**Background**

We supply drives and motors to machine builders, who fit them to robot axes and small feed axes. They need a compact brushless servo motor that turns a gearbox, coupling or belt pulley directly. It is a mid-priced product: cost counts, but torque for its size sells it. We expect to sell 500 a year.

**Goals**

- 4.4 N m continuously at 3,000 rpm (1.4 kW) in air of 40 °C, without a fan, bolted to a metal plate 300 mm square.
- 21 N m for 200 ms, at up to 1,500 rpm.
- 300 N radially at mid-shaft together with 100 N axially, either way. Bearing life 20,000 h under both at 3,000 rpm.
- Smooth turning at low speed.
- Position feedback that can be reached and set with the motor on its machine.
- A warning to the drive when the winding overheats.

**Constraints**

- Mount on the 115 mm hole circle of IEC 60072-1 with four M8 cap screws, driven from the motor's side, but with a special pilot, 60 j6 x 2.5 mm. The mounting face runs true to the shaft within 0.04 mm.
- Shaft end 11 k6 x 20 mm for a clamping hub, with an M4 centre thread.
- At most 135 mm behind the mounting face, 120 mm wide, 150 mm high with receptacles, and 4.5 kg.
- The drive has a 560 V DC bus, gives 16 A peak, reads a two-pole resolver (7 V, 10 kHz) and has a 24 V monitor input. Its cables end in M23 quick-lock plugs, one for power and one for signals.
- IP65 with plugs on, except inside the pilot, which the driven machine closes.
- No holding brake.
- The maker builds motors in small series, with its own machining and winding. Costly tools pay only for small parts that each motor needs in numbers.

## Design

**What the brief loads**

Mid-shaft lies 10 mm ahead of the mounting face. With bearing centres 11.5 and 84.5 mm behind it, 300 N there puts 300 x 94.5 / 73 = 388 N on the front bearing and 88 N on the rear one. Peak torque sizes the shaft and the stator's grip; continuous torque sizes the winding and its cooling.

**Torque inside the bolt circle**

1. *Stator diameter.* M8 cap heads are 13 across, so on a 115 circle they reach in to radius 51. With 1 mm of air and 5 mm of wall, the stator seat can be 90 across. The body is 97 square, rounded to 110 over the corners, with a trough behind each mounting hole. Without troughs the corners, at radius 55, would block the heads.

2. *Stack length.* A 56 bore and a 50 mm stack need 4.4 / (2π x 0.028² x 0.05) = 18 kPa of shear at the gap, reasonable without a fan. Half the stack would need 36 kPa and run far too hot.

3. *Twelve poles, eighteen tooth coils.* Eight poles would carry 1.5 times the flux each and need a yoke of 5.8 mm instead of 3.9, taken from a slot only 12 deep. A distributed winding for twelve poles needs 36 slots on a 4.9 mm pitch, and its coils cross over the ends. Coils on single teeth stand only 8 mm beyond the iron.

4. *Iron against copper.* Teeth are 6 wide on a 9.77 pitch. With about 0.97 T in the gap they carry 0.97 x 9.77 / 6 = 1.58 T. Wider teeth would take copper space. At peak torque they saturate, which costs some current.

5. *Turns.* Each coil has 56 turns of 0.56 wire. I estimate 1.86 N m/A cold and 1.7 hot. At 3,000 rpm the cold motor generates 1.86 x 314 / √3 = 337 V, of the 560 / √2 = 396 V that the bus gives. A sixth more turns would use up the rest. Peak torque takes an estimated 14.2 A of the drive's 16.

6. *Smoothness.* Eighteen slots and twelve poles cog every 10°. Two magnet rows, shifted by 5°, work against each other. Ribs on the rotor sheets place the magnets; turning over half the sheets makes the shift, so one die serves both rows.

**Getting the heat out**

7. *Shrunk housing.* The stack is 90.15 ±0.05 in a 90 JS6 seat, an interference of 0.09 to 0.21. At 170 °C the aluminium bore opens by 90 x 23.4e-6 x 150 = 0.32, so the stator drops in over a film of epoxy. A loose, bonded stack would put a thicker glue layer in the heat path.

8. *Temperature.* Rated current is 4.4 / 1.7 = 2.6 A. With 4.8 ohm a phase hot, copper loses 3 x 2.6² x 4.8 = 97 W; iron, bearings and magnets add about 34 W. At an estimated 0.7 K/W the winding reaches 40 + 131 x 0.7 = 132 °C. The insulation is class H, but the thermal switch opens at 135 °C.

**Holding the shaft**

9. *Front bearing.* A 6202 (7.65 kN) sees 388 N radially and 150 N axially, which is the outside pull plus a 50 N spring. Its equivalent load is 0.46 x 388 + 1.7 x 150 = 433 N, and its life (7,650 / 433)³ million turns, about 31,000 h. A 6002, at 5.85 kN, would last less than half as long, short of the 20,000 h. The 6202 locates the shaft. A plate behind it is drawn up by three screws from inside the pilot, whose holes pass 0.8 mm from the seat.

10. *Rear bearing.* A 6002 floats against the wave spring, since aluminium grows more than steel. Its hub reaches inside the end winding; set behind the winding and its links, it would add about 8 mm.

11. *Shaft end.* 21 N m gives 80 MPa of shear in 11 mm; the side pull adds 300 x 10 / 131 = 23 MPa. With a ground R1 fillet the peak is about 200 MPa, half the endurance of 42CrMo4.

12. *Alignment.* The flange and the rear shield sit in the housing on transition-fit spigots. Screws alone would leave their clearance as misalignment.

**Wires, resolver and water**

13. *Resolver at the rear.* It sits under a cover, held by three clamps, so it can be turned to set commutation. It plugs into a socket in the same well.

14. *Receptacles.* They stand side by side at the rear. Their M2.5 core holes are 7.4 deep. The housing bore narrows there from 88 to 78, which keeps them blind; at 88 the inner four would break through.

15. *Leads.* Silicone sleeves line both wire holes. Phase leads lie in slack bows round the rear hub. The earth lug and the resolver socket pass through a window in the shield, so it comes off without cutting a wire.

16. *Seals.* O-rings of 1.5 cord seal the flange, shield, cover and receptacles. There is no shaft seal, since the driven machine closes the pilot.

**How it is made at 500 a year**

- Housing: extruded 6063-T6, sawn, bored, milled and painted.
- Flange and rear shield: turned from 6061-T6 bar, then milled and drilled. A casting tool would not pay.
- Shaft: turned from pre-hardened bar, knurled and ground.
- Sheets: stamped, 143 for each stator and 102 for each rotor. End insulators: moulded. These repay tools.
- Cover and retaining plate: laser-cut. Resolver cap, clamps and the rotor's two balancing discs: turned.
- Liners, wedges and barriers: cut from aramid paper and board.
- Bought: bearings, magnets, resolver, receptacles, thermal switch, seals and screws.

**Order of assembly**

1. Bond the stator sheets, add insulators and liners, needle-wind the coils, then fit wedges, barriers and thermal switch, and varnish.
2. Clamp the front bearing in the flange.
3. Press the front disc and sheets on the shaft. Glue the magnets, press on the rear disc, wind the bandage and balance.
4. Press on the rear bearing, then the flange with its bearing; fit shim and circlip.
5. Heat the housing and lower in the stator from the front.
6. Wire the receptacles through the open rear, then fit the rear shield.
7. Guide the rotor in on a mandrel and two studs, against the magnets' pull. Screw down the flange.
8. Fit and set the resolver, connect the earth, close the cover.

For service, four screws free the cover and expose the resolver.

**Check against the brief**

- 4.4 N m at 3,000 rpm: to be tested. The winding is only some 3 K below its switch, which with the usual ±5 K may open at 130 °C, at rated load. It must give way to a 145 °C switch, still within class H, and a heat run must confirm the rating; a smaller plate needs derating.
- 21 N m for 200 ms to 1,500 rpm: to be tested; estimated good to 1,900 rpm.
- Shaft loads: met by calculation. Bearing life: about 31,000 h in fatigue at the front bearing; how long the grease lasts in the heat is to be tested.
- Smooth turning: to be tested.
- Feedback reached and set in place: met.
- Overheating warning: met for slow overloads shared by all phases. Missed for short heavy overloads, and for the third phase alone, which an axis held at standstill can load most, since the switch lies between the other two. Before release a second switch in series must watch the third phase, with the links between the coils led clear of it. Every place beside that phase lies under at least one link; led round outside the switch, a link would pass 2 mm from the earthed housing, where the coils keep 3, so a safe route has to be worked out. The model still has only the one switch. Against short heavy overloads the drive's I²t limit is set to 16 A for 200 ms, then back to the continuous current. At standstill one phase can take 2 x 16² x 4.8 = 2,460 W in its 106 g of copper, which warms it by 60 K a second, or 12 K in that time. How long a hot winding bears 16 A is to be tested.
- Pilot, bolt circle and shaft end: met, at 60 j6 x 2.5, four 9 mm holes on 115, and 11 k6 x 20 with an M4 thread. The troughs clear cap heads, not 16 mm washers, and a long straight key would touch the corners behind them, so it takes a ball end or a short angled key.
- Face true within 0.04: to be tested; the fits should tilt it by about 0.02. With every clearance at its largest and all one way, the bearings lie 0.06 out of line and the face runs out by 0.06 / 73 x 115 = 0.09. So each motor must be gauged, and a face beyond the limit skimmed true to its shaft.
- Size: met, 121 of 135 behind the face over the cover screws, 105 of 120 wide, 134 of 150 high.
- Mass: met, estimated at 3.8 kg of 4.5.
- Drive and plugs: met. There is no brake, so its two contacts stay free.
- IP65: to be tested.
- Price: not costed.

The shrink fit stays open. The tightest pair strains the housing to at most 0.21 / 90 x 70 GPa = 163 MPa on average, and the thin flats more, estimated at 179, against a minimum yield of 170. It may set slightly once. Less interference would leave the loosest pair without grip when hot; even now that pair may lean on the epoxy. Peak torque shears that film by only 21,000 / (2π x 45² x 50) = 0.03 MPa, but its hold after heat cycles is to be tested. The spread must shrink too: with each housing bored to its measured stack, for 0.15 of interference, the flats would see about 179 x 0.15 / 0.21 = 128 MPa.

design.py (build123d, millimetres) builds the pieces and their assembly, and ends with product, the parts list, where each made piece names the folder of its shop programs. Its other words: bodies: what moves as one, the first standing still; joins: how the copies of a body hold; joints: a tree, each at 0 in the pose drawn; cables: drawn only; order: each copy with the way it comes from, and how far; show: about six seconds of the product at work; stands: false if it is held, hung or bolted down; mounted: what a wall, door or bench holds; in_place: wound, tied or threaded where it sits; carries: the load of its use; yearly: how many are made in a year; spec: the ratings, loads, sizes and flows of such a product; drives: what moves each axis; tools: tool points with their payload; tolerances: datums, sizes and fits that matter, by piece. Part 1 of 2:

FILE: design.py
"""Brushless servo motor: 12 poles, 97 mm frame, resolver, no brake."""
import math

from build123d import *


# Round pieces are drawn about z, which points from the shaft end to the rear, with y up.
# A size that ends in _AT is a distance behind the mounting face.

LEAD_IN = 0.5  # chamfer on bores, spigots and shaft steps
EDGE = 0.3  # broken edge
REGISTER_PLAY = 0.01  # the mean of a transition fit, off the spigot
SEAT_FIT = "JS6"  # of registers, bearing seats and stator seat: the mounting face runs true within 0.04
M2_5, M3, M4 = (2.5, 2.05), (3, 2.5), (4, 3.3)  # thread and core diameters
M3_CLEAR, M4_CLEAR = 3.4, 4.5
M3_SUNK_D = 6.8  # countersink for ISO 10642
CORD = 1.5  # of all O-rings
GLAND_W, GLAND_DEEP = 2, 1.15  # O-ring grooves: 23 % squeeze, on a face and in a bore
SEAL_LEAD_L = 1.5  # a long cone leads an O-ring into its bore

# Flange: IEC 60072 hole circle F115, with a special pilot
FLANGE_SQUARE, FLANGE_CORNER_D, FLANGE_T = 105, 136, 8
MOUNT_PCD, MOUNT_D = 115, 9
PILOT_D, PILOT_H = 60, 2.5
PILOT_BAND = [-0.007, 0.012]  # ISO 286 j6, as IEC 60072-1 asks
RECESS_D, RECESS_AT = 50, 1
THROAT_D = 26
FLANGE_SCREW_PCD, FLANGE_SCREWS = 96.5, 8
FLANGE_CBORE_D, FLANGE_SCREW_AT = 6.5, 4.5
FLANGE_SCREW_ANGLES = [(k + 0.5) * 360 / FLANGE_SCREWS for k in range(FLANGE_SCREWS)]
DIAGONALS = [45, 135, 225, 315]
RETAINER_PCD, RETAINER_ANGLES = 40, [90, 210, 330]
RETAINER_CBORE_D, RETAINER_SCREW_AT = 6, 4.2
FLANGE_SCREW_L, RETAINER_SCREW_L = 10, 16
FRONT_RING_BORE, FRONT_GLAND_AT, FLANGE_BACK_AT = 88, 9.5, 14  # the back stands 3 clear of the coils
AXIS_HEIGHT = FLANGE_SQUARE / 2

# Bearings, and what holds them: a 6202-2Z locates the shaft in front, a 6002-2Z floats behind
BEARING_BORE, BEARING_D, BEARING_W = 15, 32, 9
FRONT_BEARING_D, FRONT_BEARING_W = 35, 11
INNER_RING_D, SHIELD_D, FRONT_INNER_RING_D, FRONT_SHIELD_D = 20.4, 28.2, 21.4, 30.4
RING_GAP, SHIELD_SUNK = 0.3, 0.4
SHIELD_LAP, SHIELD_T, SHIELD_GAP = 0.5, 0.4, 0.1  # each shield's lip runs in a step of the inner ring; balls and cage are left out
FRONT_BEARING_AT = 6
FRONT_BEARING_END_AT = FRONT_BEARING_AT + FRONT_BEARING_W
REAR_BEARING_AT = 80
NIP = 0.25  # a clamped ring stands proud of its seat by more than their tolerances, 0.17 together
FRONT_HUB_END_AT = FRONT_BEARING_END_AT - NIP
RETAINER_D, RETAINER_BORE, RETAINER_T = 48, 26, 3
NEST_D, NEST_RIM_D, NEST_RIM_AT = RETAINER_D + 0.3, 53, 18.5  # a rim on the flange's back centres the plate
PIN_D, PIN_L, PIN_R, PIN_ANGLE, PIN_SUNK = 3, 8, 21, 270, 5  # ISO 2338 dowel that clocks the plate
PIN_HOLE_D, PIN_CORE_D, PIN_DRILL_L, PIN_CLEAR = PIN_D - 0.02, 2.8, 6.5, 3.2  # reamed in the flange, drilled in the plate
SHIM_D, SHIM_T = 21, 0.5  # DIN 988, picked to take up the end play
CLIP_T, CLIP_GROOVE_D, CLIP_GROOVE_W = 1, 14.3, 1.1  # DIN 471
CLIP_LUG, CLIP_BACK, CLIP_EYE, CLIP_LUG_W, CLIP_GAP = 3.6, 2.2, 1.7, 3.4, 3.3
CLIP_AT = FRONT_BEARING_AT - SHIM_T - CLIP_T
WAVE_D, WAVE_BORE, WAVE_T, WAVE_H = 31.6, 26.4, 0.4, 1.6  # free height 3, 50 N as fitted
SPRING_SEAT_D, SPRING_SEAT_BORE = 31.8, 26
WAVE_AT = REAR_BEARING_AT + BEARING_W

# Housing
BODY_SQUARE, BODY_CORNER_D = 97, 110
LENGTH, RIM_T = 118, 4
HOUSING_END_AT = LENGTH - RIM_T
HOUSING_L = HOUSING_END_AT - FLANGE_T
RELIEF_R, RELIEF_DEEP = 16, 5  # troughs that give room for the mounting screws
RELIEF_TAIL_AT, RELIEF_TAIL_R, RELIEF_TAIL_ARC = 42, 38, 32  # they run out in an arc
FRONT_BORE, STATOR_SEAT_D, WINDING_BORE = 90.5, 90, 88
SEAT_AT, SEAT_LEAD_IN = 24, 2  # a cone leads the stator into its seat
REAR_BORE, REAR_BORE_AT = 78, 86  # the thick wall keeps the receptacles' threads blind
M3_THREAD_L, M3_DRILL_L = 8.5, 10.5
PAD_AT, PAD_DEEP = 84.5, 0.3  # skimmed seat of the receptacles
PAD_HEIGHT = BODY_SQUARE / 2 - PAD_DEEP
WIRE_HOLE_D = 16
GROMMET_BORE, GROMMET_L, GROMMET_COLLAR_D, GROMMET_COLLAR_T = 14, 17, 18, 1  # lines a wire hole to below its inner edge
SOCKET_THREAD_L, SOCKET_DRILL_L = 5.5, 7
LABEL_L, LABEL_W, LABEL_T, LABEL_AT = 60, 30, 0.2, 65

# Stator: 18 slots, one needle-wound coil of 56 turns on each tooth
SHEET_T, SHEETS = 0.35, 143
STACK_L, STACK_END_AT = SHEETS * SHEET_T, 75
STACK_AT = STACK_END_AT - STACK_L
SHRINK = 0.15  # between the middles of both tolerances
STATOR_D_BAND, CORE_BORE_BAND = 0.05, 0.03  # plus or minus, on the stamped diameters that fit
STATOR_D, STATOR_BORE = STATOR_SEAT_D + SHRINK, 56
SLOTS, TOOTH_W, SLOT_MOUTH = 18, 6, 2.2
SLOT_TOP, SLOT_FLOOR, SLOT_FLOOR_R, SLOT_TOP_R = 29.2, 41.2, 0.75, 0.25
SLOT_PITCH = 360 / SLOTS
FIRST_TOOTH = 340
PAPER_T, PAPER_CORNER_R = 0.25, 1
CREEPAGE = 4  # coil to iron for 400 V, IEC 60664-1: the liners overhang the stack by this
LINER_L, LINER_LIP_R = STACK_L + 2 * CREEPAGE, 0.5
WEDGE_W, WEDGE_T, WEDGE_L = 3.2, 0.5, LINER_L + 2
NEEDLE_LANE = 1.5  # free between the two coils of a slot, for a winding needle 1.3 wide
COIL_IN, COIL_OUT, COIL_HEAD, COIL_R = 29.85, 40.45, 2.75, 2.7  # the turns lie in five nested layers
CROWN_R = 1.2  # the wire bends round this on each end insulator
CROWN_H = CREEPAGE + CROWN_R
COIL_L = STACK_L + 2 * (CROWN_H + COIL_HEAD)
COIL_END_AT = STACK_END_AT + CROWN_H + COIL_HEAD
INSULATOR_D, INSULATOR_WALL_BORE, INSULATOR_BORE, INSULATOR_H = 85.4, 82.9, 56.4, 10
INSULATOR_WALL, DRAFT, ROOT_R = 1.2, 0.6, 0.3
SHOE_H, POST_GAP = 8.2, 7  # the inner wall of each tooth ends in a post for the wire's ends
BARRIER_T, BARRIER_W, BARRIER_L = 1.2, 10.7, COIL_L - 1  # a stiff strip that slides into the lane
SWITCH_D, SWITCH_T, SWITCH_R = 8, 3.5, 34.2
SWITCH_CAP_T, SWITCH_CAP_H = 0.4, 6  # reinforced insulation between winding and switch, IEC 61800-5-1
SWITCH_ANGLE = FIRST_TOOTH + SLOT_PITCH / 2

# Rotor: 12 poles in two rows, skewed by half a cogging period
CORE_D, CORE_BORE = 47.5, 22
CORE_SHEET_T, CORE_SHEETS = 0.5, 102
CORE_L, STACK_MIDDLE_AT = CORE_SHEETS * CORE_SHEET_T, 50
CORE_AT, CORE_END_AT = STACK_MIDDLE_AT - CORE_L / 2, STACK_MIDDLE_AT + CORE_L / 2
CORE_HOLES, CORE_HOLE_D, CORE_HOLE_PCD = 6, 6, 34  # for the stacking pins
POLES, MAGNET_T, MAGNET_ARC, SKEW = 12, 3.5, 27, 5
MAGNET_L = 25  # each row has 0.5 to spare before its disc
RIB_W, RIB_H, RIB_R = 1.1, 1.3, 0.25  # ribs between the magnets, 0.07 clear of each
RIB_ANGLES = [(k + 0.5) * 360 / POLES - SKEW / 2 for k in range(POLES)]  # the rear half of the sheets is turned over, which gives the skew
BANDAGE_T = 0.25
DISC_D, DISC_T = 53, 3

# Shaft: plain end 11 k6 for a clamping hub; DIN 332 centre threads M4 at both ends
END_OVER, END_BAND = 0.006, [-0.005, 0.006]  # ground to the middle of ISO 286 k6
END_D, END_L = 11 + END_OVER, 20
END_FILLET = 1  # ground with the end: 200 MPa in it at peak torque and full pull, half the steel's endurance
CENTRE_SINK_D = 6.7
CENTRE_THREAD_L, CENTRE_DRILL_L = 10, 14
JOURNAL_D = BEARING_BORE + 0.01  # m5
SHOULDER_D, FRONT_SHOULDER_D, COLLAR_D, COLLAR_AT = 19, 20, 24, 18
KNURL_D = CORE_BORE + 0.08  # over the straight knurl that carries discs and sheets
KNURL_AT, KNURL_END_AT = CORE_AT - DISC_T, CORE_END_AT + DISC_T + LEAD_IN
UNDERCUT_W, UNDERCUT_DEEP = 1.1, 0.2  # grinding reliefs

# Resolver, size 15
RESOLVER_D, RESOLVER_L, RESOLVER_AT = 37, 16, 93
RESOLVER_ROTOR_D, RESOLVER_BORE, RESOLVER_GAP = 20, 10, 0.3
RESOLVER_END_AT = RESOLVER_AT + RESOLVER_L
CAP_D, CAP_T, CAP_SPIGOT_D, CAP_SPIGOT_H, CAP_SCREW_L = 15, 1.5, 9.8, 2, 12  # clamps the resolver's rotor
RESOLVER_SEAT_D, SHAFT_END_AT = RESOLVER_BORE - 0.02, RESOLVER_END_AT - CAP_SPIGOT_H - 0.5
CLAMP_PCD, CLAMP_ANGLES = 44, [30, 150, 270]
CLAMP_D, CLAMP_T, CLAMP_HEEL_D, CLAMP_SCREW_L = 10, 2, 6, 8
# Its connector: two rows of three contacts, keyed and latched, on two pegs in the well
JACK_R, JACK_ANGLE, JACK_L, JACK_W, JACK_H, JACK_WALL = 26.5, 345, 12, 7, 5.5, 0.7
PLUG_L, PLUG_IN, PLUG_KEY, PLUG_PITCH = 11, 6, 1, 2
PEG_D, PEG_L, PEG_SPOTS, PEG_HOLE_D, PEG_HOLE_L = 2.55, 4, [(0, -4), (0, 3)], 2.5, 4.5

# Rear shield and resolver cover
REAR_HUB_D, REAR_HUB_AT = 50, 80
REAR_WEB_AT, REAR_GLAND_AT = 102, 109.5
WELL_D, WELL_AT = 68, 108  # room round the resolver's end
REAR_SEAT_D = BEARING_D + 0.02  # the outer ring slides
RESOLVER_POCKET_D = RESOLVER_D + 0.04
CLAMP_HEEL_H = RESOLVER_END_AT - WELL_AT - NIP
REAR_SCREW_PCD, REAR_SCREW_L = 101, 10
REAR_SCREW_ANGLES = [30, 56, 124, 150, 210, 240, 300, 330]  # the upper two clear the receptacles' screws and clock the shield
COVER_SEAT_D, COVER_D, COVER_T = 91, 90.4, 1.5  # steel, to keep its seal squeezed between the screws
COVER_AT = LENGTH - COVER_T
COVER_SCREW_PCD, COVER_SCREW_L = 84, 10  # through the shield's rim into the housing, outside both seals
COVER_RING_BORE = 72
WEB_T = WELL_AT - REAR_WEB_AT
WINDOW_R, WINDOW_W, WINDOW_FROM, WINDOW_ARC = 29.5, 8, 50, 80  # lets the earth lug and the resolver's socket through the web
BAY_W, BAY_FROM, BAY_ARC, BAY_AT = 18, 55, 70, 107  # the spigot is cut back to behind both wire holes
BAY_R = WINDOW_R + (BAY_W - WINDOW_W) / 2
EARTH_R, EARTH_ANGLE, EARTH_SCREW_L, LUG_TURN = 28.5, 215, 8, -100
LUG_W, LUG_T, LUG_HOLE, LUG_REACH, LUG_TUBE_D, LUG_TUBE_L = 8, 0.8, 4.3, 12, 3.2, 5  # DIN 46234 4-1
WASHER_D, WASHER_BORE, WASHER_T = 9, 4.3, 0.8  # ISO 7089 M4
LOCK_WASHER_D, LOCK_WASHER_BORE, LOCK_WASHER_T = 7.6, 4.6, 0.9  # DIN 127 B M4

# Receptacles M23 x 1, straight, with a square base
SOCKET_AT, SOCKET_OFFSET = 98, 13.7
BASE_SQUARE, BASE_T, BASE_R = 25.4, 2.3, 1.5
BASE_HOLE_PITCH, BASE_HOLE_D, BASE_SCREW_L, FLUTE_D = 19.8, 2.7, 6, 5.6
SOCKET_THREAD_D, NECK_D, NOSE_D, BEAD_D, BEAD_H, SOCKET_BORE = 23, 21.7, 21.7, 23.4, 1.6, 19.6
THREAD_GAP_W, POWER_GAPS, SIGNAL_GAPS = 2.4, (45, 140, 280), (43, 171, 317)  # lanes of the quick lock
RAMPS, RAMP_ARC, RAMP_H, RAMP_STOP = 3, 75, 1.2, 8  # its ramps under the bead, each with a stop; their slope is left out
NOTCH_D, ARROW_W, ARROW_T = 1.6, 2.6, 0.3  # notches in the base, and the arrow that shows the keying
POWER_HEIGHTS = (15, 17.8, 28, 33)  # top of the body, foot of the bead, end of the thread, rim
SIGNAL_HEIGHTS = (5.5, 9, 22, 23)
SOCKET_RING_BORE = 19
INSERT_FOOT, SIGNAL_FOOT, CONTACT_NECK = 5, 3, 2
POWER_FOOT = INSERT_FOOT + CREEPAGE  # the insert shrouds the live crimp barrels from the earthed shell
SLEEVE_BORE, KEYING_RIB, SIGNAL_SLEEVE_TOP = 17.8, 2, 17
POWER_FACE, POWER_PIN_D, POWER_CRIMP_D, POWER_TIP = 21, 2, 3, 32
SIGNAL_FACE, SIGNAL_PIN_D, SIGNAL_CRIMP_D, SIGNAL_TIP = 15, 1, 1.8, 21.5
POWER_PIN_R, SIGNAL_PIN_R, SIGNAL_INNER_PIN_R = 5.8, 5.7, 2.2

# Screws: head diameter, head height and hexagon key for each thread
CAP_HEADS = {2.5: (4.5, 2.5, 2), 3: (5.5, 3, 2.5), 4: (7, 4, 3)}  # ISO 4762
SUNK_HEAD_D, SUNK_KEY = 6.72, 2  # ISO 10642 M3

ON_BASE = (Align.CENTER, Align.CENTER, Align.MIN)
UNDER_TOP = (Align.CENTER, Align.CENTER, Align.MAX)


def polar(r, angle):
    return r * math.cos(math.radians(angle)), r * math.sin(math.radians(angle))


def on_circle(pcd, angles):
    return [polar(pcd / 2, angle) for angle in angles]


POWER_PINS = [(0, 0), *(polar(POWER_PIN_R, 72 * k) for k in range(5))]
SIGNAL_PINS = [*(polar(SIGNAL_PIN_R, 40 * k) for k in range(9)), *(polar(SIGNAL_INNER_PIN_R, 60 + 120 * k) for k in range(3))]
PEG_HOLES = [tuple((Rotation(0, 0, JACK_ANGLE) * Location((JACK_R + x, y))).position)[:2] for x, y in PEG_SPOTS]
BASE_HOLES = [(i * BASE_HOLE_PITCH / 2, j * BASE_HOLE_PITCH / 2) for i in (-1, 1) for j in (-1, 1)]


def chamfered(corners):
    """Points (radius, z) of a turned outline from corners (diameter, z) or (diameter, z, chamfer)."""
    spots = [Vector(corner[0] / 2, corner[1]) for corner in corners]
    points = []
    for k, (spot, corner) in enumerate(zip(spots, corners)):
        if len(corner) == 3:
            points += [spot + (other - spot).normalized() * corner[2] for other in (spots[k - 1], spots[(k + 1) % len(spots)])]
        else:
            points.append(spot)
    return [(point.X, point.Y) for point in points]


def half_section(corners):
    """The face that a turned piece is revolved from."""
    return Face(Wire.make_polygon([(r, 0, z) for r, z in chamfered(corners)]))


def ring_section(outer, inner, z0, z1):
    return half_section([(inner, z0), (outer, z0), (outer, z1), (inner, z1)])


def measured_from(face_at, corners):
    """Corners given behind the mounting face, measured from another face instead."""
    return [(d, z - face_at, *chamfer_size) for d, z, *chamfer_size in corners]


def slot_half_width(r):
    """Half the width of a stator slot, r from the axis along its middle; the teeth are parallel."""
    half = math.radians(SLOT_PITCH / 2)
    return r * math.tan(half) - TOOTH_W / 2 / math.cos(half)


def slot_corners():
    """One slot along +x, from inside the bore: (x, y) or (x, y, radius)."""
    side = [
        (STATOR_BORE / 2 - 1, SLOT_MOUTH / 2),
        (SLOT_TOP, SLOT_MOUTH / 2, SLOT_TOP_R),
        (SLOT_TOP, slot_half_width(SLOT_TOP), SLOT_TOP_R),
        (SLOT_FLOOR, slot_half_width(SLOT_FLOOR), SLOT_FLOOR_R),
    ]
    return [(x, -y, *r) for x, y, *r in side] + side[::-1]


def slotted_ring(outer, bore):
    with BuildSketch() as slot:
        Polygon(*[corner[:2] for corner in slot_corners()], align=None)
        for x, y, *radius in slot_corners():
            if radius:
                fillet(slot.vertices().sort_by_distance((x, y, 0))[0], radius[0])
    with BuildSketch() as ring:
        Circle(outer / 2)
        Circle(bore / 2, mode=Mode.SUBTRACT)
        with PolarLocations(0, SLOTS):
            add(slot.sketch, mode=Mode.SUBTRACT)
    return ring.sketch


# ---- Frame ----

FLANGE_FRONT = [
    (THROAT_D, RECESS_AT, EDGE), (RECESS_D, RECESS_AT), (RECESS_D, -PILOT_H, EDGE),
    (PILOT_D, -PILOT_H, LEAD_IN), (PILOT_D, 0), (FLANGE_CORNER_D, 0, LEAD_IN),
]
FRONT_SPIGOT_D, REAR_SPIGOT_D = FRONT_BORE - REGISTER_PLAY, REAR_BORE - REGISTER_PLAY
FLANGE_BACK = [
    (FLANGE_CORNER_D, FLANGE_T, EDGE), (FRONT_SPIGOT_D, FLANGE_T), (FRONT_SPIGOT_D, FLANGE_BACK_AT, LEAD_IN),
    (NEST_RIM_D, FLANGE_BACK_AT), (NEST_RIM_D, NEST_RIM_AT, EDGE),
]
FLANGE_BORE = [
    (NEST_D, NEST_RIM_AT, LEAD_IN), (NEST_D, FRONT_HUB_END_AT),
    (FRONT_BEARING_D, FRONT_HUB_END_AT, EDGE), (FRONT_BEARING_D, FRONT_BEARING_AT), (THROAT_D, FRONT_BEARING_AT),
]


def make_flange():
    """Mounting flange and front end shield; z = 0 is the mounting face."""
    with BuildPart() as flange:
        revolve(half_section(FLANGE_FRONT + FLANGE_BACK + FLANGE_BORE), Axis.Z)
        revolve(ring_section(FRONT_BORE, FRONT_SPIGOT_D - 2 * GLAND_DEEP, FRONT_GLAND_AT, FRONT_GLAND_AT + GLAND_W), Axis.Z, mode=Mode.SUBTRACT)
        with BuildPart(mode=Mode.INTERSECT) as square:
            with Locations((0, 0, -PILOT_H)):
                Box(FLANGE_SQUARE - 2 * LEAD_IN, FLANGE_SQUARE - 2 * LEAD_IN, PILOT_H, align=ON_BASE)
            Box(FLANGE_SQUARE, FLANGE_SQUARE, NEST_RIM_AT, align=ON_BASE)
            chamfer([e for e in square.edges().filter_by_position(Axis.Z, 0, 0) if e.length > FLANGE_SQUARE - EDGE], LEAD_IN - 0.01)
        with Locations(Plane.XY.rotated((180, 0, 0))):
            with Locations(*on_circle(MOUNT_PCD, DIAGONALS)):
                CounterSinkHole(MOUNT_D / 2, MOUNT_D / 2 + EDGE, counter_sink_angle=90)
            with Locations(*on_circle(FLANGE_SCREW_PCD, FLANGE_SCREW_ANGLES)):
                CounterBoreHole(M3_CLEAR / 2, FLANGE_CBORE_D / 2, FLANGE_SCREW_AT)
                CounterSinkHole(M3_CLEAR / 2, FLANGE_CBORE_D / 2 + EDGE, counter_sink_angle=90)
        with Locations(*[Location((x, y, RECESS_AT), (180, 0, 0)) for x, y in on_circle(RETAINER_PCD, RETAINER_ANGLES)]):
            CounterBoreHole(M3_CLEAR / 2, RETAINER_CBORE_D / 2, RETAINER_SCREW_AT - RECESS_AT)
        with Locations((*polar(PIN_R, PIN_ANGLE), FRONT_HUB_END_AT)):  # for the dowel
            add(stepped_hole(PIN_HOLE_D, PIN_CORE_D, PIN_DRILL_L - 1, PIN_DRILL_L), mode=Mode.SUBTRACT)
    return flange.part


HOUSING_BORE = measured_from(FLANGE_T, [
    (FRONT_BORE + 2 * LEAD_IN, FLANGE_T), (FRONT_BORE, FLANGE_T + SEAL_LEAD_L), (FRONT_BORE, SEAT_AT - SEAT_LEAD_IN),
    (STATOR_SEAT_D, SEAT_AT), (STATOR_SEAT_D, STACK_END_AT), (WINDING_BORE, STACK_END_AT), (WINDING_BORE, REAR_BORE_AT),
    (REAR_BORE, REAR_BORE_AT, LEAD_IN), (REAR_BORE, HOUSING_END_AT - SEAL_LEAD_L), (REAR_BORE + 2 * LEAD_IN, HOUSING_END_AT),
])
REAR_THREADS = on_circle(REAR_SCREW_PCD, REAR_SCREW_ANGLES) + on_circle(COVER_SCREW_PCD, DIAGONALS)
RELIEF_PCD = BODY_CORNER_D + 2 * (RELIEF_R - RELIEF_DEEP)
SOCKET_CENTRES = [(side * SOCKET_OFFSET, SOCKET_AT - FLANGE_T) for side in (-1, 1)]  # x, z on the housing
SOCKET_SCREWS = [(x + dx, z + dz) for x, z in SOCKET_CENTRES for dx, dz in BASE_HOLES]


def make_housing():
    """Extruded housing; z = 0 is its front face."""
    with BuildPart() as housing:
        with BuildSketch():
            Rectangle(BODY_SQUARE, BODY_SQUARE)
            Circle(BODY_CORNER_D / 2, mode=Mode.INTERSECT)
        extrude(amount=HOUSING_L)
        revolve(half_section([(FLANGE_CORNER_D, 0), *HOUSING_BORE, (FLANGE_CORNER_D, HOUSING_L)]), Axis.Z, mode=Mode.INTERSECT)
        # Reliefs behind the mounting holes
        with BuildPart(mode=Mode.PRIVATE) as relief:
            with BuildSketch(Plane.XZ):
                with BuildLine():
                    tail = CenterArc((RELIEF_R - RELIEF_TAIL_R, RELIEF_TAIL_AT - FLANGE_T), RELIEF_TAIL_R, 0, RELIEF_TAIL_ARC)
                    Polyline(tail @ 1, (0, (tail @ 1).Y), (0, 0), (RELIEF_R, 0), tail @ 0)
                make_face()
            revolve(axis=Axis.Z)
        with PolarLocations(RELIEF_PCD / 2, len(DIAGONALS), DIAGONALS[0]):
            add(relief.part, mode=Mode.SUBTRACT)
        # Threads for both end shields and the cover
        with Locations(*on_circle(FLANGE_SCREW_PCD, FLANGE_SCREW_ANGLES)):
            add(stepped_hole(*M3, M3_THREAD_L, M3_DRILL_L), rotation=(180, 0, 0), mode=Mode.SUBTRACT)
        with Locations(*[(x, y, HOUSING_L) for x, y in REAR_THREADS]):
            add(stepped_hole(*M3, M3_THREAD_L, M3_DRILL_L), mode=Mode.SUBTRACT)
        # Seat of the receptacles
        with Locations((0, PAD_HEIGHT, PAD_AT - FLANGE_T)):
            Box(BODY_SQUARE, 2 * PAD_DEEP, HOUSING_L, align=(Align.CENTER, Align.MIN, Align.MIN), mode=Mode.SUBTRACT)
        with Locations(*[Location((x, PAD_HEIGHT, z), (-90, 0, 0)) for x, z in SOCKET_CENTRES]):
            CounterBoreHole(WIRE_HOLE_D / 2, GROMMET_COLLAR_D / 2, GROMMET_COLLAR_T, PAD_HEIGHT)
        with Locations(*[Location((x, PAD_HEIGHT, z), (-90, 0, 0)) for x, z in SOCKET_SCREWS]):
            add(stepped_hole(*M2_5, SOCKET_THREAD_L, SOCKET_DRILL_L), mode=Mode.SUBTRACT)
    return housing.part


def drill_point(d):
    """Length of a carbide drill's 140 degree point."""
    return d / 2 / math.tan(math.radians(70))


def stepped_hole(d, core, length, drill_l):
    """A blind thread or reamed hole with its core hole, from z = 0 downward."""
    section = half_section([(0, 0), (d, 0), (d, -length), (core, -length), (core, -drill_l), (0, -drill_l - drill_point(core))])
    return Solid.revolve(section, 360, Axis.Z)


SHIELD_OUTSIDE = measured_from(HOUSING_END_AT, [
    (REAR_HUB_D, REAR_HUB_AT, LEAD_IN), (REAR_HUB_D, REAR_WEB_AT), (REAR_SPIGOT_D, REAR_WEB_AT, 2), (REAR_SPIGOT_D, HOUSING_END_AT),
    (BODY_CORNER_D, HOUSING_END_AT, EDGE), (BODY_CORNER_D, LENGTH, LEAD_IN),
])
SHIELD_GLAND = (REAR_SPIGOT_D - 2 * GLAND_DEEP, REAR_GLAND_AT - HOUSING_END_AT, REAR_GLAND_AT + GLAND_W - HOUSING_END_AT)  # root, from, to
SHIELD_WELL = measured_from(HOUSING_END_AT, [
    (COVER_SEAT_D, LENGTH), (COVER_SEAT_D, COVER_AT), (WELL_D, COVER_AT, EDGE), (WELL_D, WELL_AT),
    (RESOLVER_POCKET_D, WELL_AT, LEAD_IN), (RESOLVER_POCKET_D, RESOLVER_AT), (THROAT_D, RESOLVER_AT),
])
SHIELD_SEAT = measured_from(HOUSING_END_AT, [(THROAT_D, WAVE_AT + WAVE_H + SHIM_T), (REAR_SEAT_D, WAVE_AT + WAVE_H + SHIM_T), (REAR_SEAT_D, REAR_HUB_AT, LEAD_IN)])
COVER_GLAND_D = COVER_RING_BORE + CORD  # at its middle


def make_rear_shield():
    """Carries the rear bearing and the resolver; z = 0 lies on the housing's end."""
    seat, floor = COVER_AT - HOUSING_END_AT, WELL_AT - HOUSING_END_AT
    with BuildPart() as shield:
        revolve(half_section(SHIELD_OUTSIDE + SHIELD_WELL + SHIELD_SEAT), Axis.Z)
        with BuildPart(mode=Mode.INTERSECT) as square:
            with Locations((0, 0, RIM_T)):
                Box(BODY_SQUARE, BODY_SQUARE, LENGTH - REAR_HUB_AT, align=UNDER_TOP)
            chamfer(square.edges().group_by(Axis.Z)[-1], LEAD_IN)
        revolve(ring_section(REAR_BORE, *SHIELD_GLAND), Axis.Z, mode=Mode.SUBTRACT)
        revolve(ring_section(COVER_GLAND_D + GLAND_W, COVER_GLAND_D - GLAND_W, seat - GLAND_DEEP, seat), Axis.Z, mode=Mode.SUBTRACT)
        with Locations(*[(x, y, RIM_T) for x, y in on_circle(REAR_SCREW_PCD, REAR_SCREW_ANGLES)]):
            CounterSinkHole(M3_CLEAR / 2, M3_SUNK_D / 2, counter_sink_angle=90)
        with Locations(*on_circle(COVER_SCREW_PCD, DIAGONALS)):
            Hole(M3_CLEAR / 2)
        with Locations(*[(x, y, floor) for x, y in on_circle(CLAMP_PCD, CLAMP_ANGLES)]):
            add(stepped_hole(*M3, M3_THREAD_L, M3_DRILL_L), mode=Mode.SUBTRACT)
        with BuildSketch(Plane.XY.offset(floor)):
            SlotArc(Edge.make_circle(WINDOW_R, start_angle=WINDOW_FROM, end_angle=WINDOW_FROM + WINDOW_ARC), WINDOW_W)
        extrude(amount=-WEB_T, mode=Mode.SUBTRACT)
        with BuildSketch(Plane.XY.offset(BAY_AT - HOUSING_END_AT)):
            SlotArc(Edge.make_circle(BAY_R, start_angle=BAY_FROM, end_angle=BAY_FROM + BAY_ARC), BAY_W)
        extrude(amount=REAR_WEB_AT - BAY_AT, mode=Mode.SUBTRACT)
        with Locations(*[(x, y, floor) for x, y in PEG_HOLES]):
            Hole(PEG_HOLE_D / 2, PEG_HOLE_L)
        with Locations(polar(EARTH_R, EARTH_ANGLE)):
            Hole(M4[0] / 2)  # for the earth lug
    return shield.part


def make_resolver_cover():
    with BuildPart() as cover:
        with BuildSketch():
            Circle(COVER_D / 2)
            with Locations(*on_circle(COVER_SCREW_PCD, DIAGONALS)):
                Circle(M3_CLEAR / 2, mode=Mode.SUBTRACT)
        extrude(amount=COVER_T)
    return cover.part


def make_retaining_plate():
    with BuildPart() as plate:
        with BuildSketch():
            Circle(RETAINER_D / 2)
            Circle(RETAINER_BORE / 2, mode=Mode.SUBTRACT)
        extrude(amount=RETAINER_T)
        with Locations(*on_circle(RETAINER_PCD, RETAINER_ANGLES)):
            Hole(M3[0] / 2)
        with Locations(polar(PIN_R, PIN_ANGLE)):
            Hole(PIN_CLEAR / 2)
    return plate.part


def make_resolver_clamp():
    """z = 0 is the face that bears on the resolver's rim."""
    with BuildPart() as clamp:
        Cylinder(CLAMP_D / 2, CLAMP_T, align=ON_BASE)
        Cylinder(CLAMP_HEEL_D / 2, CLAMP_HEEL_H, align=UNDER_TOP)
        Hole(M3_CLEAR / 2)
    return clamp.part


def make_resolver_cap():
    """z = 0 is the face that bears on the resolver's rotor."""
    with BuildPart() as cap:
        Cylinder(CAP_D / 2, CAP_T, align=ON_BASE)
        Cylinder(CAP_SPIGOT_D / 2, CAP_SPIGOT_H, align=UNDER_TOP)
        chamfer(cap.faces().sort_by(Axis.Z)[0].edges(), EDGE)
        Hole(M4_CLEAR / 2)
    return cap.part


# ---- Stator ----


def make_stator_lamination():
    with BuildPart() as sheet:
        extrude(slotted_ring(STATOR_D, STATOR_BORE), SHEET_T)
    return sheet.part


def make_end_insulator():
    """Moulded end cap; z = 0 lies on the stack, and a slot points along +x."""
    lean = math.tan(math.radians(DRAFT))
    with BuildPart() as insulator:
        # Inner walls, which keep the turns out of the bore
        with BuildSketch():
            RegularPolygon(SLOT_TOP, SLOTS, major_radius=False, rotation=SLOT_PITCH / 2)
            Circle(INSULATOR_BORE / 2, mode=Mode.SUBTRACT)
            with PolarLocations(SLOT_TOP, SLOTS):
                Rectangle(POST_GAP, SLOT_MOUTH, mode=Mode.SUBTRACT)
        extrude(amount=INSULATOR_H, taper=DRAFT)
        with BuildSketch(Plane.XY.offset(SHOE_H)):
            with PolarLocations(SLOT_TOP, SLOTS):
                Rectangle(POST_GAP, POST_GAP)
        extrude(amount=INSULATOR_H - SHOE_H, mode=Mode.SUBTRACT)
        # Outer wall
        revolve(half_section([
            (INSULATOR_WALL_BORE, 0), (INSULATOR_D, 0),
            (INSULATOR_D - 2 * lean * INSULATOR_H, INSULATOR_H), (INSULATOR_WALL_BORE + 2 * lean * INSULATOR_H, INSULATOR_H),
        ]), Axis.Z)
        # A rounded crown on each tooth, cored out from the stack's side
        with BuildPart(mode=Mode.PRIVATE) as crown:
            with BuildSketch(Plane.YZ.offset(SLOT_TOP - LEAD_IN)) as arch:
                Trapezoid(TOOTH_W, CROWN_H, 90 - DRAFT, align=(Align.CENTER, Align.MIN))
                fillet(arch.vertices().group_by(Axis.Y)[-1], CROWN_R)
            extrude(amount=INSULATOR_WALL_BORE / 2 - SLOT_TOP + 2 * LEAD_IN)
            with BuildSketch():
                with Locations(((SLOT_TOP + SLOT_FLOOR) / 2, 0)):
                    SlotOverall(SLOT_FLOOR - SLOT_TOP - INSULATOR_WALL, TOOTH_W - 2 * INSULATOR_WALL)
            extrude(amount=CROWN_H - INSULATOR_WALL, taper=2 * DRAFT, mode=Mode.SUBTRACT)
            fillet(crown.edges(Select.LAST).group_by(Axis.Z)[-1], 2 * ROOT_R)
        with PolarLocations(0, SLOTS, SLOT_PITCH / 2):
            add(crown.part)
        fillet(insulator.edges(Select.NEW).filter_by_position(Axis.Z, ROOT_R, CROWN_H + ROOT_R), ROOT_R)
    return insulator.part


def make_slot_liner():
    """A folded channel whose lips lap over the wedge; x = 0 lies on the slot's floor, and the legs reach toward -x."""
    with BuildPart() as liner:
        with BuildSketch() as section:
            for inset, mode in ((0, Mode.ADD), (PAPER_T, Mode.SUBTRACT)):
                lean = inset / math.cos(math.radians(SLOT_PITCH / 2))
                side = [(r - SLOT_FLOOR, slot_half_width(r) - lean) for r in (SLOT_TOP + inset, SLOT_FLOOR - inset)]
                with BuildSketch(mode=mode) as outline:
                    Polygon(*[(x, -y) for x, y in side], *side[::-1], align=None)
                    fillet(outline.vertices().group_by(Axis.X)[-1], SLOT_FLOOR_R - inset)
                    fillet(outline.vertices().group_by(Axis.X)[0], LINER_LIP_R - inset)
            with Locations((SLOT_TOP - SLOT_FLOOR, 0)):
                Rectangle(SLOT_MOUTH, SLOT_MOUTH, mode=Mode.SUBTRACT)
        extrude(amount=LINER_L / 2, both=True)
    return liner.part


def make_slot_wedge():
    with BuildPart() as wedge:
        with BuildSketch():
            RectangleRounded(WEDGE_L, WEDGE_W, PAPER_CORNER_R)
        extrude(amount=WEDGE_T)
    return wedge.part


def make_phase_barrier():
    with BuildPart() as barrier:
        with BuildSketch():
            RectangleRounded(BARRIER_L, BARRIER_W, PAPER_CORNER_R)
        extrude(amount=BARRIER_T)
    return barrier.part


def make_coil():
    """The turns round one tooth, which points along +x; they fill each slot beside it up to the needle's lane."""
    half = math.radians(SLOT_PITCH / 2)
    with BuildPart() as coil:
        for r in (COIL_IN, COIL_OUT):
            with BuildSketch(Plane.YZ.offset(r)):
                RectangleRounded(2 * r * math.tan(half) - NEEDLE_LANE / math.cos(half), COIL_L, COIL_R)
        loft()
        with BuildSketch(Plane.YZ):
            RectangleRounded(TOOTH_W + 2 * PAPER_T, STACK_L + 2 * CROWN_H, CROWN_R)
        extrude(amount=STATOR_D / 2, mode=Mode.SUBTRACT)
    return coil.part


def make_thermal_switch():
    with BuildPart() as switch:
        Cylinder(SWITCH_D / 2, SWITCH_T, align=ON_BASE)
        fillet(switch.edges().sort_by(Axis.Z)[-1], 1)
    return switch.part


def make_switch_cap():
    with BuildPart() as cap:
        Cylinder(SWITCH_D / 2 + SWITCH_CAP_T, SWITCH_CAP_H, align=ON_BASE)
        with Locations((0, 0, SWITCH_CAP_H)):
            Hole(SWITCH_D / 2, SWITCH_CAP_H - SWITCH_CAP_T)
    return cap.part


# ---- Rotor ----

SHAFT_FRONT = [
    (END_D, -END_L, LEAD_IN), (END_D, 0), (JOURNAL_D, 0, LEAD_IN), (JOURNAL_D, FRONT_BEARING_END_AT),
    (FRONT_SHOULDER_D, FRONT_BEARING_END_AT, EDGE), (FRONT_SHOULDER_D, COLLAR_AT), (COLLAR_D, COLLAR_AT, EDGE),
]
SHAFT_CORE = [(COLLAR_D, KNURL_AT), (KNURL_D, KNURL_AT), (KNURL_D, KNURL_END_AT, LEAD_IN), (SHOULDER_D, KNURL_END_AT), (SHOULDER_D, REAR_BEARING_AT, EDGE)]
SHAFT_REAR = [(JOURNAL_D, REAR_BEARING_AT), (JOURNAL_D, RESOLVER_AT, LEAD_IN), (RESOLVER_SEAT_D, RESOLVER_AT), (RESOLVER_SEAT_D, SHAFT_END_AT, LEAD_IN)]
# Grooves: root diameter, from, to
CLIP_GROOVE = (CLIP_GROOVE_D, CLIP_AT + CLIP_T - CLIP_GROOVE_W, CLIP_AT + CLIP_T)
FRONT_UNDERCUT = (JOURNAL_D - 2 * UNDERCUT_DEEP, FRONT_BEARING_END_AT - UNDERCUT_W, FRONT_BEARING_END_AT)
REAR_UNDERCUTS = [(d - 2 * UNDERCUT_DEEP, z, z + UNDERCUT_W) for d, z in SHAFT_REAR[::2]]


def make_shaft():
    """z = 0 is the shoulder behind the shaft end."""
    with BuildPart() as shaft:
        revolve(half_section([(0, -END_L), *SHAFT_FRONT, *SHAFT_CORE, *SHAFT_REAR, (0, SHAFT_END_AT)]), Axis.Z)
        fillet(shaft.edges().filter_by(GeomType.CIRCLE).filter_by_position(Axis.Z, 0, 0).sort_by(SortBy.RADIUS)[0], END_FILLET)
        for root, z0, z1 in [CLIP_GROOVE, FRONT_UNDERCUT, *REAR_UNDERCUTS]:
            revolve(ring_section(CORE_D, root, z0, z1), Axis.Z, mode=Mode.SUBTRACT)
        with Locations(Location((0, 0, -END_L), (180, 0, 0)), Location((0, 0, SHAFT_END_AT))):
            add(stepped_hole(*M4, CENTRE_THREAD_L, CENTRE_DRILL_L), mode=Mode.SUBTRACT)
            CounterSinkHole(M4[1] / 2, CENTRE_SINK_D / 2, CENTRE_THREAD_L, 60)
    return shaft.part


def make_rotor_lamination():
    with BuildPart() as sheet:
        with BuildSketch() as outline:
            Circle(CORE_D / 2)
            with PolarLocations(CORE_D / 2, POLES, RIB_ANGLES[0]):
                Rectangle(2 * RIB_H, RIB_W)
            fillet(outline.edges().filter_by(GeomType.LINE).vertices(), RIB_R)
            Circle(CORE_BORE / 2, mode=Mode.SUBTRACT)
            with PolarLocations(CORE_HOLE_PCD / 2, CORE_HOLES):
                Circle(CORE_HOLE_D / 2, mode=Mode.SUBTRACT)
        extrude(amount=CORE_SHEET_T)
    return sheet.part


def make_magnet():
    with BuildPart() as magnet:
        revolve(ring_section(CORE_D + 2 * MAGNET_T, CORE_D, 0, MAGNET_L), Axis.Z, MAGNET_ARC)
        chamfer(magnet.edges().filter_by(Axis.Z), EDGE)
    return magnet.part


def make_ring(outer, inner, length):
    """A plain ring on z = 0: bandage, shims and washers."""
    with BuildPart() as ring:
        Cylinder(outer / 2, length, align=ON_BASE)
        Hole(inner / 2)
    return ring.part


def make_bandage():
    return make_ring(CORE_D + 2 * (MAGNET_T + BANDAGE_T), CORE_D + 2 * MAGNET_T, CORE_L)


def make_balancing_disc():
    # Drilled where the finished rotor is heavy; the dimples differ from rotor to rotor and are left out
    with BuildPart() as disc:
        Cylinder(DISC_D / 2, DISC_T, align=ON_BASE)
        Hole(CORE_BORE / 2)
        chamfer(disc.edges().filter_by(GeomType.CIRCLE), EDGE)
    return disc.part


# ---- Bought parts ----


def make_inner_ring(ring_d, width):
    step = SHIELD_SUNK + SHIELD_T + SHIELD_GAP
    with BuildPart() as ring:
        Cylinder(ring_d / 2 - SHIELD_LAP - 2 * SHIELD_GAP, width, align=ON_BASE)
        with Locations((0, 0, step)):
            Cylinder(ring_d / 2, width - 2 * step, align=ON_BASE)
        Hole(BEARING_BORE / 2)
    return ring.part


def make_outer_ring(outer, width, inner_ring_d, shield_d):
    """With both shields, which lie a little below the faces."""
    with BuildPart() as ring:
        Cylinder(outer / 2, width, align=ON_BASE)
        chamfer(ring.edges().filter_by(GeomType.CIRCLE), EDGE)
        Hole(inner_ring_d / 2 - SHIELD_LAP)
        with Locations((0, 0, width / 2)):
            Cylinder(inner_ring_d / 2 + RING_GAP, width - 2 * (SHIELD_SUNK + SHIELD_T), mode=Mode.SUBTRACT)
        with Locations((0, 0, 0), (0, 0, width)):
            Cylinder(shield_d / 2, 2 * SHIELD_SUNK, mode=Mode.SUBTRACT)
    return ring.part


def make_circlip():
    inner = CLIP_GROOVE_D / 2
    across = CLIP_GAP / 2 + CLIP_LUG_W / 2
    with BuildPart() as clip:
        with BuildSketch() as flat:
            with Locations((0, 0.2 * CLIP_BACK)):
                Circle(inner + 0.8 * CLIP_BACK)  # off centre: the ring thins toward its lugs
            with Locations((-across, -0.6 * inner), (across, -0.6 * inner)):
                Rectangle(CLIP_LUG_W, inner + CLIP_LUG, align=(Align.CENTER, Align.MAX))
            Circle(inner + CLIP_LUG, mode=Mode.INTERSECT)
            Circle(inner, mode=Mode.SUBTRACT)
            Rectangle(CLIP_GAP, inner + 2 * CLIP_LUG, align=(Align.CENTER, Align.MAX), mode=Mode.SUBTRACT)
            fillet(flat.vertices(), 0.15 * CLIP_BACK)
            down = math.sqrt((inner + CLIP_LUG - CLIP_EYE) ** 2 - across**2)
            with Locations((-across, -down), (across, -down)):
                Circle(CLIP_EYE / 2, mode=Mode.SUBTRACT)
        extrude(amount=CLIP_T)
    return clip.part


def make_wave_spring():
    wave = (WAVE_H - WAVE_T) / 2
    rims = [Edge.make_spline([(*polar(d / 2, a), wave + wave * math.cos(math.radians(3 * a))) for a in range(0, 360, 10)], periodic=True) for d in (WAVE_BORE, WAVE_D)]
    with BuildPart() as spring:
        extrude(Face.make_surface_from_curves(*rims), amount=WAVE_T, dir=(0, 0, 1))
    return spring.part


def make_resolver_stator():
    """Steel case, with the potted windings a little below both rims."""
    with BuildPart() as stator:
        Cylinder(RESOLVER_D / 2, RESOLVER_L, align=ON_BASE)
        chamfer(stator.edges().filter_by(GeomType.CIRCLE), EDGE)
        Hole(RESOLVER_ROTOR_D / 2 + RESOLVER_GAP)
        with Locations((0, 0, 0), (0, 0, RESOLVER_L)):
            Cylinder(RESOLVER_D / 2 - 2, 1, mode=Mode.SUBTRACT)
    return stator.part


def make_resolver_rotor():
    return make_ring(RESOLVER_ROTOR_D, RESOLVER_BORE, RESOLVER_L)


def make_resolver_socket():
    """z = 0 lies on the well's floor; the plug enters from -y. Contacts and latch are left out"""
    with BuildPart() as socket:
        Box(JACK_W, JACK_L, JACK_H, align=ON_BASE)
        with BuildSketch(Plane.XZ.offset(JACK_L / 2)):
            add(plug_section())
        extrude(amount=-PLUG_IN, mode=Mode.SUBTRACT)
        with Locations(*PEG_SPOTS):
            Cylinder(PEG_D / 2, PEG_L, align=UNDER_TOP)
        chamfer(socket.edges().group_by(Axis.Z)[0], EDGE)
    return socket.part


def plug_section():
    """One corner is cut off, so that it enters one way only."""
    with BuildSketch() as section:
        with Locations((0, JACK_H / 2)):
            Rectangle(JACK_W - 2 * JACK_WALL, JACK_H - 2 * JACK_WALL)
        chamfer(section.vertices().group_by(Axis.Y)[-1].sort_by(Axis.X)[0], PLUG_KEY)
    return section.sketch


def make_resolver_plug():
    """In the socket's coordinates."""
    with BuildPart() as plug:
        with BuildSketch(Plane.XZ.offset(JACK_L / 2)):
            add(plug_section())
        extrude(amount=-PLUG_IN)
        with Locations((0, -JACK_L / 2, JACK_H / 2)):
            Box(JACK_W, PLUG_L - PLUG_IN, JACK_H - JACK_WALL, align=(Align.CENTER, Align.MAX, Align.CENTER))
    return plug.part

def make_receptacle_shell(body_top, bead_foot, thread_end, rim, gaps, arrow_angle, flats=False):
    """z = 0 lies on the housing, and +x points to the rear."""
    body_d, thread_foot = BASE_SQUARE - EDGE, bead_foot + BEAD_H
    with BuildPart() as shell:
        revolve(half_section([
            (WIRE_HOLE_D, 0), (body_d, 0), (body_d, body_top, EDGE), (NECK_D, body_top), (NECK_D, thread_foot),
            (SOCKET_THREAD_D, thread_foot + LEAD_IN), (SOCKET_THREAD_D, thread_end, LEAD_IN), (NOSE_D, thread_end), (NOSE_D, rim, EDGE),
            (SOCKET_BORE, rim), (SOCKET_BORE, INSERT_FOOT), (WIRE_HOLE_D, INSERT_FOOT),
        ]), Axis.Z)
        with BuildSketch(Plane.XY.offset(thread_foot)):
            for angle in gaps:
                with PolarLocations(SOCKET_THREAD_D / 2, 1, angle):
                    Rectangle(SOCKET_THREAD_D - NOSE_D - 0.1, THREAD_GAP_W)
            if flats:
                with PolarLocations(SOCKET_THREAD_D / 2, 2):
                    Rectangle(SOCKET_THREAD_D - NOSE_D - 0.1, NOSE_D / 2)
        extrude(amount=thread_end - thread_foot, mode=Mode.SUBTRACT)
        with Locations((0, 0, bead_foot + BEAD_H / 2)):
            Torus((BEAD_D - BEAD_H) / 2, BEAD_H / 2)
        with BuildPart(mode=Mode.PRIVATE) as ramp:
            for foot, arc in ((bead_foot - RAMP_H, RAMP_ARC), (body_top, RAMP_STOP)):
                revolve(ring_section(SOCKET_THREAD_D, NECK_D - 1, foot, bead_foot + EDGE), Axis.Z, arc)
        with PolarLocations(0, RAMPS, gaps[0]):
            add(ramp.part)
        with BuildSketch(Plane.YZ.rotated((0, 0, arrow_angle)).offset(NECK_D / 2)):
            with Locations((0, (BASE_T + body_top) / 2)):
                Triangle(a=ARROW_W, b=ARROW_W, c=ARROW_W, align=(Align.CENTER, Align.CENTER))
        extrude(amount=(body_d - NECK_D) / 2 + ARROW_T)
        with BuildSketch(Plane.XY.offset(BASE_T)):  # flutes for the screw heads
            with Locations(*BASE_HOLES):
                Circle(FLUTE_D / 2)
        extrude(amount=body_top - BASE_T, mode=Mode.SUBTRACT)
        with BuildSketch():
            RectangleRounded(BASE_SQUARE, BASE_SQUARE, BASE_R)
            Circle(WIRE_HOLE_D / 2, mode=Mode.SUBTRACT)
            with Locations(*BASE_HOLES):
                Circle(BASE_HOLE_D / 2, mode=Mode.SUBTRACT)
        extrude(amount=BASE_T)
        with PolarLocations(BASE_SQUARE / 2 + NOTCH_D / 4, 4):
            Cylinder(NOTCH_D / 2, BASE_T, align=ON_BASE, mode=Mode.SUBTRACT)
        revolve(ring_section(SOCKET_RING_BORE + CORD + GLAND_W, SOCKET_RING_BORE + CORD - GLAND_W, 0, GLAND_DEEP), Axis.Z, mode=Mode.SUBTRACT)
    return shell.part


def make_insert(face, top, pins, pin_d, crimp_d):
    """Contact carrier with its keying rib; z is that of the shell."""
    with BuildPart() as insert:
        with BuildSketch(Plane.XY.offset(INSERT_FOOT)):
            Circle(SOCKET_BORE / 2)
        extrude(amount=top - INSERT_FOOT)
        with BuildSketch(Plane.XY.offset(face)):
            Circle(SLEEVE_BORE / 2)
            with Locations((-SLEEVE_BORE / 2, 0)):
                Rectangle(KEYING_RIB, KEYING_RIB, mode=Mode.SUBTRACT)
        extrude(amount=top - face, mode=Mode.SUBTRACT)
        with Locations(*[(x, y, INSERT_FOOT) for x, y in pins]):
            Cylinder(pin_d / 2, face - INSERT_FOOT, align=ON_BASE, mode=Mode.SUBTRACT)
            Cylinder(crimp_d / 2, face - INSERT_FOOT - CONTACT_NECK, align=ON_BASE, mode=Mode.SUBTRACT)
    return insert.part


def make_contact(foot, face, tip, pin_d, crimp_d):
    """Crimp pin; z is that of the shell."""
    with BuildPart() as contact:
        revolve(half_section([(0, foot), (crimp_d, foot), (crimp_d, face - CONTACT_NECK), (pin_d, face - CONTACT_NECK), (pin_d, tip), (0, tip)]), Axis.Z)
        fillet(contact.edges().filter_by(GeomType.CIRCLE).sort_by(Axis.Z)[-1], 0.4 * pin_d)
    return contact.part


def make_earth_lug():
    with BuildPart() as lug:
        with BuildSketch():
            Circle(LUG_W / 2)
            Rectangle(LUG_REACH - LUG_TUBE_L, LUG_TUBE_D - LUG_T, align=(Align.MIN, Align.CENTER))
            Circle(LUG_HOLE / 2, mode=Mode.SUBTRACT)
        extrude(amount=LUG_T)
        with BuildSketch(Plane.YZ.offset(LUG_REACH - LUG_TUBE_L)):
            with Locations((0, LUG_TUBE_D / 2)):
                Circle(LUG_TUBE_D / 2)
                Circle(LUG_TUBE_D / 2 - LUG_T, mode=Mode.SUBTRACT)
        extrude(amount=LUG_TUBE_L)
    return lug.part


def make_grommet():
    """z = 0 is the top of its collar, which the receptacle holds down."""
    with BuildPart() as grommet:
        revolve(half_section([
            (GROMMET_BORE, 0, EDGE), (GROMMET_COLLAR_D, 0), (GROMMET_COLLAR_D, -GROMMET_COLLAR_T), (WIRE_HOLE_D, -GROMMET_COLLAR_T),
            (WIRE_HOLE_D, -GROMMET_L, EDGE), (GROMMET_BORE, -GROMMET_L, EDGE),
        ]), Axis.Z)
    return grommet.part


def make_lock_washer():
    with BuildPart() as washer:
        add(make_ring(LOCK_WASHER_D, LOCK_WASHER_BORE, LOCK_WASHER_T))
        with Locations(Location((LOCK_WASHER_D / 2, 0, LOCK_WASHER_T / 2), (30, 0, 0))):  # the slanting split
            Box(LOCK_WASHER_D / 2, EDGE, 4 * LOCK_WASHER_T, mode=Mode.SUBTRACT)
    return washer.part


def make_o_ring(bore):
    with BuildPart() as ring:
        Torus((bore + CORD) / 2, CORD / 2)
    return ring.part


def make_cap_screw(d, length):
    head_d, head_h, key = CAP_HEADS[d]
    with BuildPart() as screw:
        revolve(half_section([(0, -length), (d, -length, 0.12 * d), (d, 0), (head_d, 0), (head_d, head_h, 0.1 * d), (0, head_h)]), Axis.Z)
        with BuildSketch(Plane.XY.offset(head_h)):
            RegularPolygon(key / 2, 6, major_radius=False)
        extrude(amount=-0.55 * head_h, mode=Mode.SUBTRACT)
    return screw.part


def make_sunk_screw(length):
    with BuildPart() as screw:
        revolve(half_section([(0, -length), (3, -length, EDGE), (3, (3 - SUNK_HEAD_D) / 2), (SUNK_HEAD_D, 0), (0, 0)]), Axis.Z)
        with BuildSketch():
            RegularPolygon(SUNK_KEY / 2, 6, major_radius=False)
        extrude(amount=-1.3, mode=Mode.SUBTRACT)
    return screw.part


def make_dowel():
    with BuildPart() as dowel:
        Cylinder(PIN_D / 2, PIN_L, align=ON_BASE)
        chamfer(dowel.edges().filter_by(GeomType.CIRCLE), 0.1 * PIN_D)
    return dowel.part


def make_label():
    with BuildPart() as label:
        with BuildSketch():
            RectangleRounded(LABEL_L, LABEL_W, 2)
        extrude(amount=LABEL_T)
    return label.part


# ---- Places ----

MOTOR = Location(Plane(origin=(0, 0, AXIS_HEIGHT), x_dir=(0, 1, 0), z_dir=(1, 0, 0)))
FLIP = Rotation(180, 0, 0)
POWER_SOCKET = Location((SOCKET_AT, -SOCKET_OFFSET, AXIS_HEIGHT + PAD_HEIGHT))
SIGNAL_SOCKET = Location((SOCKET_AT, SOCKET_OFFSET, AXIS_HEIGHT + PAD_HEIGHT))
TOOTH_ANGLES = [FIRST_TOOTH - k * SLOT_PITCH for k in range(SLOTS)]
SLOT_ANGLES = [angle + SLOT_PITCH / 2 for angle in TOOTH_ANGLES]
STATOR_MIDDLE_AT = STACK_AT + STACK_L / 2
NORTH_POLES = [(STACK_MIDDLE_AT + (row - 1) * MAGNET_L, k * 720 / POLES + (row - 0.5) * SKEW) for row in range(2) for k in range(POLES // 2)]  # front end, middle angle
SOUTH_POLES = [(z, angle + 360 / POLES) for z, angle in NORTH_POLES]


def at(z, angle=0, r=0):
    """A place z behind the mounting face, turned by angle about the axis and r away from it."""
    return MOTOR * Rotation(0, 0, angle) * Location((r, 0, z))


LUG_PLACE = at(WELL_AT, EARTH_ANGLE, EARTH_R) * Rotation(0, 0, LUG_TURN)
JACK_PLACE = at(WELL_AT, JACK_ANGLE, JACK_R)
CORE_PLACES = [at(CORE_AT + k * CORE_SHEET_T) if k < CORE_SHEETS / 2 else at(CORE_AT + (k + 1) * CORE_SHEET_T) * FLIP for k in range(CORE_SHEETS)]

if __name__ == "__main__":
    stator_lamination, rotor_lamination = make_stator_lamination(), make_rotor_lamination()
    insulator, liner, wedge, barrier, coil = make_end_insulator(), make_slot_liner(), make_slot_wedge(), make_phase_barrier(), make_coil()
    magnet, disc, clamp, grommet = make_magnet(), make_balancing_disc(), make_resolver_clamp(), make_grommet()
    socket_ring, lock_washer = make_o_ring(SOCKET_RING_BORE), make_lock_washer()
    power_contact = make_contact(POWER_FOOT, POWER_FACE, POWER_TIP, POWER_PIN_D, POWER_CRIMP_D)
    signal_contact = make_contact(SIGNAL_FOOT, SIGNAL_FACE, SIGNAL_TIP, SIGNAL_PIN_D, SIGNAL_CRIMP_D)
    flange_screw, retainer_screw = make_cap_screw(3, FLANGE_SCREW_L), make_cap_screw(3, RETAINER_SCREW_L)
    clamp_screw, cover_screw = make_cap_screw(3, CLAMP_SCREW_L), make_cap_screw(3, COVER_SCREW_L)
    socket_screw, shield_screw = make_cap_screw(2.5, BASE_SCREW_L), make_sunk_screw(REAR_SCREW_L)
    assembly = Compound(children=[
        at(FLANGE_T) * make_housing(),  # Housing-1
        at(0) * make_flange(),  # Flange-1
        at(HOUSING_END_AT) * make_rear_shield(),  # Rear shield-1
        at(COVER_AT) * make_resolver_cover(),  # Resolver cover-1
        at(FRONT_BEARING_END_AT) * make_retaining_plate(),  # Retaining plate-1
        at(FRONT_HUB_END_AT - PIN_SUNK, PIN_ANGLE, PIN_R) * make_dowel(),  # Retainer dowel-1
        *[at(STACK_AT + k * SHEET_T, SLOT_ANGLES[0]) * stator_lamination for k in range(SHEETS)],  # Stator lamination
        at(STACK_AT, SLOT_ANGLES[0]) * FLIP * insulator,  # End insulator-1
        at(STACK_END_AT, SLOT_ANGLES[0]) * insulator,  # End insulator-2
        *[at(STATOR_MIDDLE_AT, a, SLOT_FLOOR) * liner for a in SLOT_ANGLES],  # Slot liner
        *[at(STATOR_MIDDLE_AT, a) * coil for a in TOOTH_ANGLES],  # Coil
        *[at(STATOR_MIDDLE_AT, a, SLOT_TOP + PAPER_T) * Rotation(0, 90, 0) * wedge for a in SLOT_ANGLES],  # Slot wedge
        *[at(STATOR_MIDDLE_AT, a, SLOT_FLOOR - PAPER_T - BARRIER_W / 2) * Location((0, BARRIER_T / 2, 0), (90, 0, 90)) * barrier for a in SLOT_ANGLES],  # Phase barrier
        at(COIL_END_AT, SWITCH_ANGLE, SWITCH_R) * make_switch_cap(),  # Switch cap-1
        at(COIL_END_AT + SWITCH_CAP_T, SWITCH_ANGLE, SWITCH_R) * make_thermal_switch(),  # Thermal switch-1
        at(0) * make_shaft(),  # Shaft-1
        *[place * rotor_lamination for place in CORE_PLACES],  # Rotor lamination
        *[at(z, a - MAGNET_ARC / 2) * magnet for z, a in NORTH_POLES],  # North magnet
        *[at(z, a - MAGNET_ARC / 2) * magnet for z, a in SOUTH_POLES],  # South magnet
        at(CORE_AT) * make_bandage(),  # Bandage-1
        *[at(z) * disc for z in (CORE_AT - DISC_T, CORE_END_AT)],  # Balancing disc
        at(FRONT_BEARING_AT) * make_inner_ring(FRONT_INNER_RING_D, FRONT_BEARING_W),  # Front bearing inner ring-1
        at(FRONT_BEARING_AT) * make_outer_ring(FRONT_BEARING_D, FRONT_BEARING_W, FRONT_INNER_RING_D, FRONT_SHIELD_D),  # Front bearing outer ring-1
        at(REAR_BEARING_AT) * make_inner_ring(INNER_RING_D, BEARING_W),  # Bearing inner ring-1
        at(REAR_BEARING_AT) * make_outer_ring(BEARING_D, BEARING_W, INNER_RING_D, SHIELD_D),  # Bearing outer ring-1
        at(FRONT_BEARING_AT - SHIM_T) * make_ring(SHIM_D, JOURNAL_D, SHIM_T),  # Shim-1
        at(CLIP_AT) * make_circlip(),  # Circlip-1
        at(WAVE_AT) * make_wave_spring(),  # Wave spring-1
